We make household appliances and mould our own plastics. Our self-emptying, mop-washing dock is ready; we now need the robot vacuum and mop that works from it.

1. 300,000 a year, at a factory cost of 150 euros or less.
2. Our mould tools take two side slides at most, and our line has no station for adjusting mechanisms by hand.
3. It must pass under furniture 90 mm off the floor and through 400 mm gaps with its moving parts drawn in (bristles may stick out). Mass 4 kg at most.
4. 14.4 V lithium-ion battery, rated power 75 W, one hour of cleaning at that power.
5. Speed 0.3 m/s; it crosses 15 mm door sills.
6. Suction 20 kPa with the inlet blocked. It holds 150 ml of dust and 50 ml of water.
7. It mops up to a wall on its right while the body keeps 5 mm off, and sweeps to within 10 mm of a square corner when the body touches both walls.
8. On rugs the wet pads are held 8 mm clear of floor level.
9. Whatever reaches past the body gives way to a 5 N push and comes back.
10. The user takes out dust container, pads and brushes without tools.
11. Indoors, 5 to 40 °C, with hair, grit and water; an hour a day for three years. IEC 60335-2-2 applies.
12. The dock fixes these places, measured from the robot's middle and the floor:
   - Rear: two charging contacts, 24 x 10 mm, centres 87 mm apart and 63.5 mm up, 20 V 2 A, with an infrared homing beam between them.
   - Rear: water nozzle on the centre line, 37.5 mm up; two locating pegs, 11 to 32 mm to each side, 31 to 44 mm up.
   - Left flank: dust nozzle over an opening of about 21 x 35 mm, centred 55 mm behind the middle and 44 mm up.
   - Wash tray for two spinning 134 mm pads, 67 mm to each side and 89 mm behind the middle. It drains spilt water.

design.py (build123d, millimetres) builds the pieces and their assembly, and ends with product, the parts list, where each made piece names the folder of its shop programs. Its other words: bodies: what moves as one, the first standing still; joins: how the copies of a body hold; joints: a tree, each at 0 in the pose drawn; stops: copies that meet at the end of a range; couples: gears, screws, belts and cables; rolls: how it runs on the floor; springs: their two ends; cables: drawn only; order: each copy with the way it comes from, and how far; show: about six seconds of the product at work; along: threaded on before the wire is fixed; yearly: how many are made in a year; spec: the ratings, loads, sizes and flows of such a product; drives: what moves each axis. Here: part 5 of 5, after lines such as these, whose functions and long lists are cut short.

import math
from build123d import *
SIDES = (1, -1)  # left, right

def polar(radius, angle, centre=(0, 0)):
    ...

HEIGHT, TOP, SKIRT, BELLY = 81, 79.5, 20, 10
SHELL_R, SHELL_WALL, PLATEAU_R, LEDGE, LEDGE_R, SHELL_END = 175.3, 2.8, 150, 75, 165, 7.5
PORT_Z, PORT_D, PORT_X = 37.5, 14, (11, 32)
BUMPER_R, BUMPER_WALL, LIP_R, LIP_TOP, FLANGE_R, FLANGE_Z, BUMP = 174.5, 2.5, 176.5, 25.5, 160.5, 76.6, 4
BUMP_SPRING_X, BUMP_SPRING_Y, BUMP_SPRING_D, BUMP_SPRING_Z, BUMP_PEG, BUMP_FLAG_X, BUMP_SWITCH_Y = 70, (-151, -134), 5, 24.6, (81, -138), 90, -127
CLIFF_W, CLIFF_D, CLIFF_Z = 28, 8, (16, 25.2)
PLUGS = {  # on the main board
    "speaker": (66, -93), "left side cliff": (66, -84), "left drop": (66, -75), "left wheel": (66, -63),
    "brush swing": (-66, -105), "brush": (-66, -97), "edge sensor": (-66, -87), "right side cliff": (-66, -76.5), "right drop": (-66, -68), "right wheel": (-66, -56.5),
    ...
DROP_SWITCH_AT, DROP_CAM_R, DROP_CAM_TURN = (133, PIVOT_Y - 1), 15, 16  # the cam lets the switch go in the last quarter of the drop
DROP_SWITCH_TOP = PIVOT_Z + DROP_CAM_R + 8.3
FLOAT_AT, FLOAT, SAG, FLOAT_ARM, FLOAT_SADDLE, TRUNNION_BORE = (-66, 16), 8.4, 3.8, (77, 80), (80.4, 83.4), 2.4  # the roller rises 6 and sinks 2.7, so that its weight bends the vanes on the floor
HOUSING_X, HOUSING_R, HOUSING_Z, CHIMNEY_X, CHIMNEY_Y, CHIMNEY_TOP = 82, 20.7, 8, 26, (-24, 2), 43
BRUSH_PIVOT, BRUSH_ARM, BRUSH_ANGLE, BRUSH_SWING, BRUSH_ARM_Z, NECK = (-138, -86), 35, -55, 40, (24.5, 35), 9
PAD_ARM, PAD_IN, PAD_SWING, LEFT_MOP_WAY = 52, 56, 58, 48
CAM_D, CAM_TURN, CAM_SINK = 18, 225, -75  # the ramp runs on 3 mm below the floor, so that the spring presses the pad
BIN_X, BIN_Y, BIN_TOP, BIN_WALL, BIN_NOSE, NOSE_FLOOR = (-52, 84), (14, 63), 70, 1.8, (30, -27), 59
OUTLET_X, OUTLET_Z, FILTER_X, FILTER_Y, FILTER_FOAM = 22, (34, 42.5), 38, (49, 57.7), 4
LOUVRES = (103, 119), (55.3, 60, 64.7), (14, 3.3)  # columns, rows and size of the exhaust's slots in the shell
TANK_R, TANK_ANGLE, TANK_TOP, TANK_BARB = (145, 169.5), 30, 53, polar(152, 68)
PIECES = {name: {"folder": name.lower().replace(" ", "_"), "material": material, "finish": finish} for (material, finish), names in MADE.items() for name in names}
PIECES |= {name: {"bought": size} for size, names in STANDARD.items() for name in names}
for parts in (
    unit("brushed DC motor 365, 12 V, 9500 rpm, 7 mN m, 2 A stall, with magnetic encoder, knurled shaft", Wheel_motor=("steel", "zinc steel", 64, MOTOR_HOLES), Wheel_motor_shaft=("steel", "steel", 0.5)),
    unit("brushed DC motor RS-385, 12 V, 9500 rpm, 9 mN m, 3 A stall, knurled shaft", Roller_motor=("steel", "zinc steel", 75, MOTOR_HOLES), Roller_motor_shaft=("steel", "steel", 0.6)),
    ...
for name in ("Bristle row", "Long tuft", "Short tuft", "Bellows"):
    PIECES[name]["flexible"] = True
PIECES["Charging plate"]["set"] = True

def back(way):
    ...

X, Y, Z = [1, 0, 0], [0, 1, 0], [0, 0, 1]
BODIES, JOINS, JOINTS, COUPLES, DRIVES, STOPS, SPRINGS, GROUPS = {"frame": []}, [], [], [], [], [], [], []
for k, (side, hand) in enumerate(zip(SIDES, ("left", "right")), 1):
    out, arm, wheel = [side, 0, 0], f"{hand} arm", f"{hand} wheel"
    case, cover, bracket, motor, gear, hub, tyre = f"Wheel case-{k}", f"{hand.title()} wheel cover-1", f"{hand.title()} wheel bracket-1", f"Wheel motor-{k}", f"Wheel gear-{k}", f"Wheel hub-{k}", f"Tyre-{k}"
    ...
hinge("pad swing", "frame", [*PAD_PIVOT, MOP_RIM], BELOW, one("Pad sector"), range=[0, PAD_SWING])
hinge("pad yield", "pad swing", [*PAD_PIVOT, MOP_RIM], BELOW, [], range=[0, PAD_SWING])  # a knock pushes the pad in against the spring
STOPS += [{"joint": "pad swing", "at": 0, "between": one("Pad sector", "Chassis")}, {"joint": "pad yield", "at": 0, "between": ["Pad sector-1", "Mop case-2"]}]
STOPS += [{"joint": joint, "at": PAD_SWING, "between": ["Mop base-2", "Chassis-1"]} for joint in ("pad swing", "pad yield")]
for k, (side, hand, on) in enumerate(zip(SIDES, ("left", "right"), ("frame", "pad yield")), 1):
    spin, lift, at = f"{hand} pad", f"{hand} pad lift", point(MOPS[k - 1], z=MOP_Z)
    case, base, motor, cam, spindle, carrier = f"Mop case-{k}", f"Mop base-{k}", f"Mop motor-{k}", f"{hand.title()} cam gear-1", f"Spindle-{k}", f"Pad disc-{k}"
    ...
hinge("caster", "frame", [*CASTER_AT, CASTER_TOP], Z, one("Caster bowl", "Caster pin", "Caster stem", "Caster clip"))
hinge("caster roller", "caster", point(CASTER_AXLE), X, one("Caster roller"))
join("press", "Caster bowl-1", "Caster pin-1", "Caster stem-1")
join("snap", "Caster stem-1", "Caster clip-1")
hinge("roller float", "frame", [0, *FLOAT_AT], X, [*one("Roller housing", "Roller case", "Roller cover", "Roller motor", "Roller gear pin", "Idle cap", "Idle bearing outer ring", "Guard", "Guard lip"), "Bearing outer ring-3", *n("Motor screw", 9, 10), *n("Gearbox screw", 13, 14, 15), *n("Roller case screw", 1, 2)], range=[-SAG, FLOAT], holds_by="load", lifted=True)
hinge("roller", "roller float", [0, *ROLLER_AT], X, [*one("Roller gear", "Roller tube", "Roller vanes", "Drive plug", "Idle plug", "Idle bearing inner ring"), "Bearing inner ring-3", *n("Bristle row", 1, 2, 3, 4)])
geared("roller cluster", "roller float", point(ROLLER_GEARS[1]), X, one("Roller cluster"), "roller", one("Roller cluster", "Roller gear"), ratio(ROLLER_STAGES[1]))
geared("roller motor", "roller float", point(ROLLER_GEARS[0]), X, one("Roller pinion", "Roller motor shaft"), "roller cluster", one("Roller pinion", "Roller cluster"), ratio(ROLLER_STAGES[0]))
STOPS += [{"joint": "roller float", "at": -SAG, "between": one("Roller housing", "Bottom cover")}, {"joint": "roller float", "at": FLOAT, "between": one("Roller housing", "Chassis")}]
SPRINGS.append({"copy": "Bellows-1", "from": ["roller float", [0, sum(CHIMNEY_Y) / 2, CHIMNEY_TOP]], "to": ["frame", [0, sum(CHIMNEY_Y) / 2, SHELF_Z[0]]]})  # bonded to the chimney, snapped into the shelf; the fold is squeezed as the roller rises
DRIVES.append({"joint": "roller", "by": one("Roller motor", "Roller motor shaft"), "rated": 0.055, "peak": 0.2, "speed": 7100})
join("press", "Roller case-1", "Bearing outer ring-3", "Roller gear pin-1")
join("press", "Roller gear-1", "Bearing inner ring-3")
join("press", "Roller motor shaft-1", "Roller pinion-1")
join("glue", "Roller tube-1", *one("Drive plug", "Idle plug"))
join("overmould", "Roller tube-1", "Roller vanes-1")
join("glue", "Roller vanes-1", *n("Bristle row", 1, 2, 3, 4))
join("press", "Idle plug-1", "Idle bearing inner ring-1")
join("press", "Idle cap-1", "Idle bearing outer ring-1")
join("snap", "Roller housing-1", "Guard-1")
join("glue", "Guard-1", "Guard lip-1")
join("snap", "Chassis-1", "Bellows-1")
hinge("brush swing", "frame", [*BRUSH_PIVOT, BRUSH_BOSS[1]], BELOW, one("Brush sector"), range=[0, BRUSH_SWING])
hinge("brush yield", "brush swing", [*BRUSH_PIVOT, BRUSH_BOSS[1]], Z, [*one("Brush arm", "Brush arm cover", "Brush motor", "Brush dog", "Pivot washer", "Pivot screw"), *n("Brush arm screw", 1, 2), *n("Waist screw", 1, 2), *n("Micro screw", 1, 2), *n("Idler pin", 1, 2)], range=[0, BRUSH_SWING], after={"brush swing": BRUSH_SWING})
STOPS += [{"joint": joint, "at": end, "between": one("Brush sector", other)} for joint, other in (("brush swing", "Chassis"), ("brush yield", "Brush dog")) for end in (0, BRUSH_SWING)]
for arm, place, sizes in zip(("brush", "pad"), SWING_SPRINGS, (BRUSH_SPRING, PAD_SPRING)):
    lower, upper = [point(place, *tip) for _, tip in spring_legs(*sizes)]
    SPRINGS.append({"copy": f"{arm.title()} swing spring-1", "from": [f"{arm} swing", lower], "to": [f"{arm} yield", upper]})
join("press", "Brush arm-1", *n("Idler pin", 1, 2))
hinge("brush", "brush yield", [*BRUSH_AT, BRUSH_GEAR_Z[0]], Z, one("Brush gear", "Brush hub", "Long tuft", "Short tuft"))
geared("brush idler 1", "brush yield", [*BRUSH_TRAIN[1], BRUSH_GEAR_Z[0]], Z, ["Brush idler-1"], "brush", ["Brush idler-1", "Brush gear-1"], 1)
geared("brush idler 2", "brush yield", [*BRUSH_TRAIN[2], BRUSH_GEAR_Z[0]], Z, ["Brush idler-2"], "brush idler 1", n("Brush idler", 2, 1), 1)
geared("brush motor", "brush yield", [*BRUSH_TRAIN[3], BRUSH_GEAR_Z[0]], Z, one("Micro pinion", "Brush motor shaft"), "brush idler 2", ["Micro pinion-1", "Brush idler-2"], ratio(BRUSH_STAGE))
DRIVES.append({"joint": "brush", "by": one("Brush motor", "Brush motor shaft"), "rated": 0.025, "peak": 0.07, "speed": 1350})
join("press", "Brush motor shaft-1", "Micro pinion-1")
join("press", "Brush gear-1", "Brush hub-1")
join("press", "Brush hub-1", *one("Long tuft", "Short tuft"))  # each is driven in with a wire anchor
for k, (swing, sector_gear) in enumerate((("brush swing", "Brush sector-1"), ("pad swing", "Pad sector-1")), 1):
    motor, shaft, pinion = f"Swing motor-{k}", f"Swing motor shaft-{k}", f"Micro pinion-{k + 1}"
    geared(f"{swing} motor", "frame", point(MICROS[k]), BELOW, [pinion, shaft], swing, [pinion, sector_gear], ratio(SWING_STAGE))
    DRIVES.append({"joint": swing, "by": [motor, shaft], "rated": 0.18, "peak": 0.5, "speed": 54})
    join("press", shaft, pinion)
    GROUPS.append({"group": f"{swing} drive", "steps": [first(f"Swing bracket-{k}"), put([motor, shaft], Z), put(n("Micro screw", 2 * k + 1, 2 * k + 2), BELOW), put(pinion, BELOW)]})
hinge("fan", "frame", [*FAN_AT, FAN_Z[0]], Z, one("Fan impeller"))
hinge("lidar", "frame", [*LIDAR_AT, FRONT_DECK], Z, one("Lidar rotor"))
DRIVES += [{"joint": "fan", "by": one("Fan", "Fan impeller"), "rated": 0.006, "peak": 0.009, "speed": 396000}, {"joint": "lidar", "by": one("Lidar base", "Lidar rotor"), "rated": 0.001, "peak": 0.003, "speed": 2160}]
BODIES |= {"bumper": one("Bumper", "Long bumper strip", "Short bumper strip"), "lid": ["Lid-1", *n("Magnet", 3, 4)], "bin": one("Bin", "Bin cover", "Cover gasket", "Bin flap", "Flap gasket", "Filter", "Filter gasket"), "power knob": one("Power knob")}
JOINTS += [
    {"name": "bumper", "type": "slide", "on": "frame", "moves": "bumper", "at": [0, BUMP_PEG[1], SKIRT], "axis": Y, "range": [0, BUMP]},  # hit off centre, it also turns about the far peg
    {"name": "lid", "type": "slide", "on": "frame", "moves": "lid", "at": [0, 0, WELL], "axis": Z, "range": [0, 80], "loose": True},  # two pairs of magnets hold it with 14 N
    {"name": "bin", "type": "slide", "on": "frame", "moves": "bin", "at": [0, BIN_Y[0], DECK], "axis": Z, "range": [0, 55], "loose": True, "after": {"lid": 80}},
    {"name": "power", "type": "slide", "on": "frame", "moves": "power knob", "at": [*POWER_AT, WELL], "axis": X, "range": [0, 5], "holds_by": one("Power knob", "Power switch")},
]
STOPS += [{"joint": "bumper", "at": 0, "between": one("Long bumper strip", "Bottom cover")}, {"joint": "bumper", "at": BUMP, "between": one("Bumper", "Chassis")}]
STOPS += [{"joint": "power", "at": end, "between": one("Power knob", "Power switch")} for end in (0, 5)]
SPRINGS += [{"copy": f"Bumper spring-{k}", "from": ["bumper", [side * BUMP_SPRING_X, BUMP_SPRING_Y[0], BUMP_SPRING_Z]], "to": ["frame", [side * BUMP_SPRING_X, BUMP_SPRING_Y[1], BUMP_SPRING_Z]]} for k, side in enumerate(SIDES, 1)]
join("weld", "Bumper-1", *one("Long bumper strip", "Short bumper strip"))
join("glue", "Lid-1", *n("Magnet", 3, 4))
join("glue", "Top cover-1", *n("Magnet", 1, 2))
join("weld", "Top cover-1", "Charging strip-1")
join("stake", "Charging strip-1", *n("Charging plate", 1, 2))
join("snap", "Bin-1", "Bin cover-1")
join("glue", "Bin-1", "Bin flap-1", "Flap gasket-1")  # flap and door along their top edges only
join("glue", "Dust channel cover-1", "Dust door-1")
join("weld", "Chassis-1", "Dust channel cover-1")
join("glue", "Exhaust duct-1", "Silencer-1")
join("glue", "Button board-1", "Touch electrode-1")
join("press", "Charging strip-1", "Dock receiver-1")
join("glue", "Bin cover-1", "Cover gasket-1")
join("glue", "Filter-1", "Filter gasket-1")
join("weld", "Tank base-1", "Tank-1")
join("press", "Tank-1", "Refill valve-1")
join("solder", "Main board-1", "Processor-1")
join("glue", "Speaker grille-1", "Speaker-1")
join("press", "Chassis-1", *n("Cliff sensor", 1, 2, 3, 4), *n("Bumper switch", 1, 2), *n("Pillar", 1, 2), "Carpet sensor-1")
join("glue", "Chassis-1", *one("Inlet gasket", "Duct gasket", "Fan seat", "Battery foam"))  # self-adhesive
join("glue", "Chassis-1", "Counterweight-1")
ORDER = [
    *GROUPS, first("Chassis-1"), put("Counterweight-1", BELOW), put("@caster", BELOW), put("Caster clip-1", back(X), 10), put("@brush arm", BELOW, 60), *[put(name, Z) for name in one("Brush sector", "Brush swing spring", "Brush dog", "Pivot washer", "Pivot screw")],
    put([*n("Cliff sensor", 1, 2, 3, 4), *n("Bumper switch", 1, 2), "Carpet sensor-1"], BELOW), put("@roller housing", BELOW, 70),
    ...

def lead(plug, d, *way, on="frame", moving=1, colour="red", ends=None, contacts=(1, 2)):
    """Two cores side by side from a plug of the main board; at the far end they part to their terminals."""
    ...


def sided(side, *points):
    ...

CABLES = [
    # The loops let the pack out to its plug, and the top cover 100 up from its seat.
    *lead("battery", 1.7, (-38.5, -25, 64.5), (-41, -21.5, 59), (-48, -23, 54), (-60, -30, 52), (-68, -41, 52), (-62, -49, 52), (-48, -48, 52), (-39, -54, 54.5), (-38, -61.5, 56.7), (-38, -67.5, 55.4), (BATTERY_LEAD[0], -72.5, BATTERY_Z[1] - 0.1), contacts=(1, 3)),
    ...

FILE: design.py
for side, hand in zip(SIDES, ("left", "right")):
    y = {name: PLUGS[f"{hand} {name}"][1] for name in ("wheel", "drop", "side cliff")}
    terminals = sided(side, *[(DROP_SWITCH_AT[0], DROP_SWITCH_AT[1] - pitch, DROP_SWITCH_TOP + 3) for pitch in (0, 5)][::side])
    CABLES += [
        *lead(f"{hand} wheel", 1.3, *sided(side, (70, y["wheel"], 72.6), (79, -58, 71.5), (87, -56, 65), (92.7, -53, 54.6)), on=f"{hand} arm", colour="yellow"),
        *lead(f"{hand} drop", 0.7, *sided(side, (69, y["drop"] + 0.5, 71.3), (80, y["drop"] + 2, 71.5), (100, -65, 70), (122, -59, 71)), colour="blue", ends=terminals),
        *lead(f"{hand} side cliff", 0.7, *sided(side, (69, y["side cliff"] + 0.5, 71.3), (80, y["side cliff"] + 3, 71), (110, -70, 69), (135, -68, 68.5), (147, -65, 66.5), (151, -55, 66), (152.5, -42, 66), (153.8, -34, 58), (153.8, -33, 40), (155.4, -33.2, 31), (156, -33.2, CLIFF_Z[1])), colour="yellow"),
        *lead(f"{hand} bumper", 0.7, *sided(side, (59, -108.5, 71.2), (72, -110, 69), (80, -110, 57), (80, -110, 38), (83, -113, 30), (88, -119, 28), (BUMP_FLAG_X - 3, BUMP_SWITCH_Y + 3, 28)), colour="blue"),
        *lead(f"{hand} front cliff", 0.7, *sided(side, (49, -109, 71.3), (58, -111, 72.6), (70, -110.5, 70), (75.5, -109.5, 58), (75.5, -110, 38), (74, -117, 31), (71, -127, 30), (64, -130.6, 30), (60.5, -136, 29.5), (55, -138.7, 28.5), (46, -140, 26.5), (44.7, -146.3, 24)), colour="yellow"),
    ]

FLOWS = [
    {"of": "air", "in": [0, sum(CHIMNEY_Y) / 2, CHIMNEY_TOP], "out": [0, FILTER_Y[0] - 5, BIN_TOP - 10], "bore": 15},  # from the roller to the filter
    {"of": "air", "in": [0, BIN_Y[1] - 1, sum(OUTLET_Z) / 2], "out": [*polar(SHELL_R - 2, 39.5), LOUVRES[1][1] + LOUVRES[2][1] / 2], "bore": 2.5},  # from the filter through the fan and out of the shell's slots
    {"of": "water", "in": [0, TANK_R[1] - 4, PORT_Z], "out": [*TANK_BARB, TANK_TOP + 5], "bore": 1.5},  # from the refill valve to the pump's hose
]

product = {
    "name": "Robot vacuum and mop",
    "yearly": 300000,
    "pieces": PIECES,
    "bodies": BODIES,
    "joins": JOINS,
    "joints": JOINTS,
    "stops": STOPS,
    "couples": COUPLES,
    "drives": DRIVES,
    "springs": SPRINGS,
    "rolls": {"along": back(Y), "wheels": [["left wheel", "Tyre-1"], ["right wheel", "Tyre-2"], ["caster roller", "Caster roller-1"]]},
    "cables": CABLES,
    "order": ORDER,
    "show": [
        {"move": {"roll": 250, "roller": 1440, "brush": 720, "left pad": 720, "right pad": 720, "lidar": 1440, "fan": 2880, "brush swing": BRUSH_SWING}, "seconds": 2, "steady": True},
        {"move": {"roll": 400, "roller": 2880, "brush": 1440, "left pad": 1440, "right pad": 1440, "lidar": 2880, "fan": 5760, "brush swing": 0, "pad swing": PAD_SWING}, "seconds": 1.5, "steady": True},
        {"move": {"bumper": BUMP, "roller float": FLOAT, "left pad lift": CAM_TURN, "right pad lift": CAM_TURN, "left pad": 1440 - CAM_TURN, "right pad": 1440 - CAM_TURN}, "seconds": 1},
        {"move": {"roll": 250, "bumper": 0, "roller float": 0, "left pad lift": 0, "right pad lift": 0, "left pad": 1440, "right pad": 1440}, "seconds": 1},
        {"move": {"pad swing": 0, "left pad": 1800, "right pad": 1800}, "seconds": 1},
    ],
    "spec": {"grams": 3250, "size": [None, None, HEIGHT], "volts": 14.4, "watts": 75, "flows": FLOWS},
}
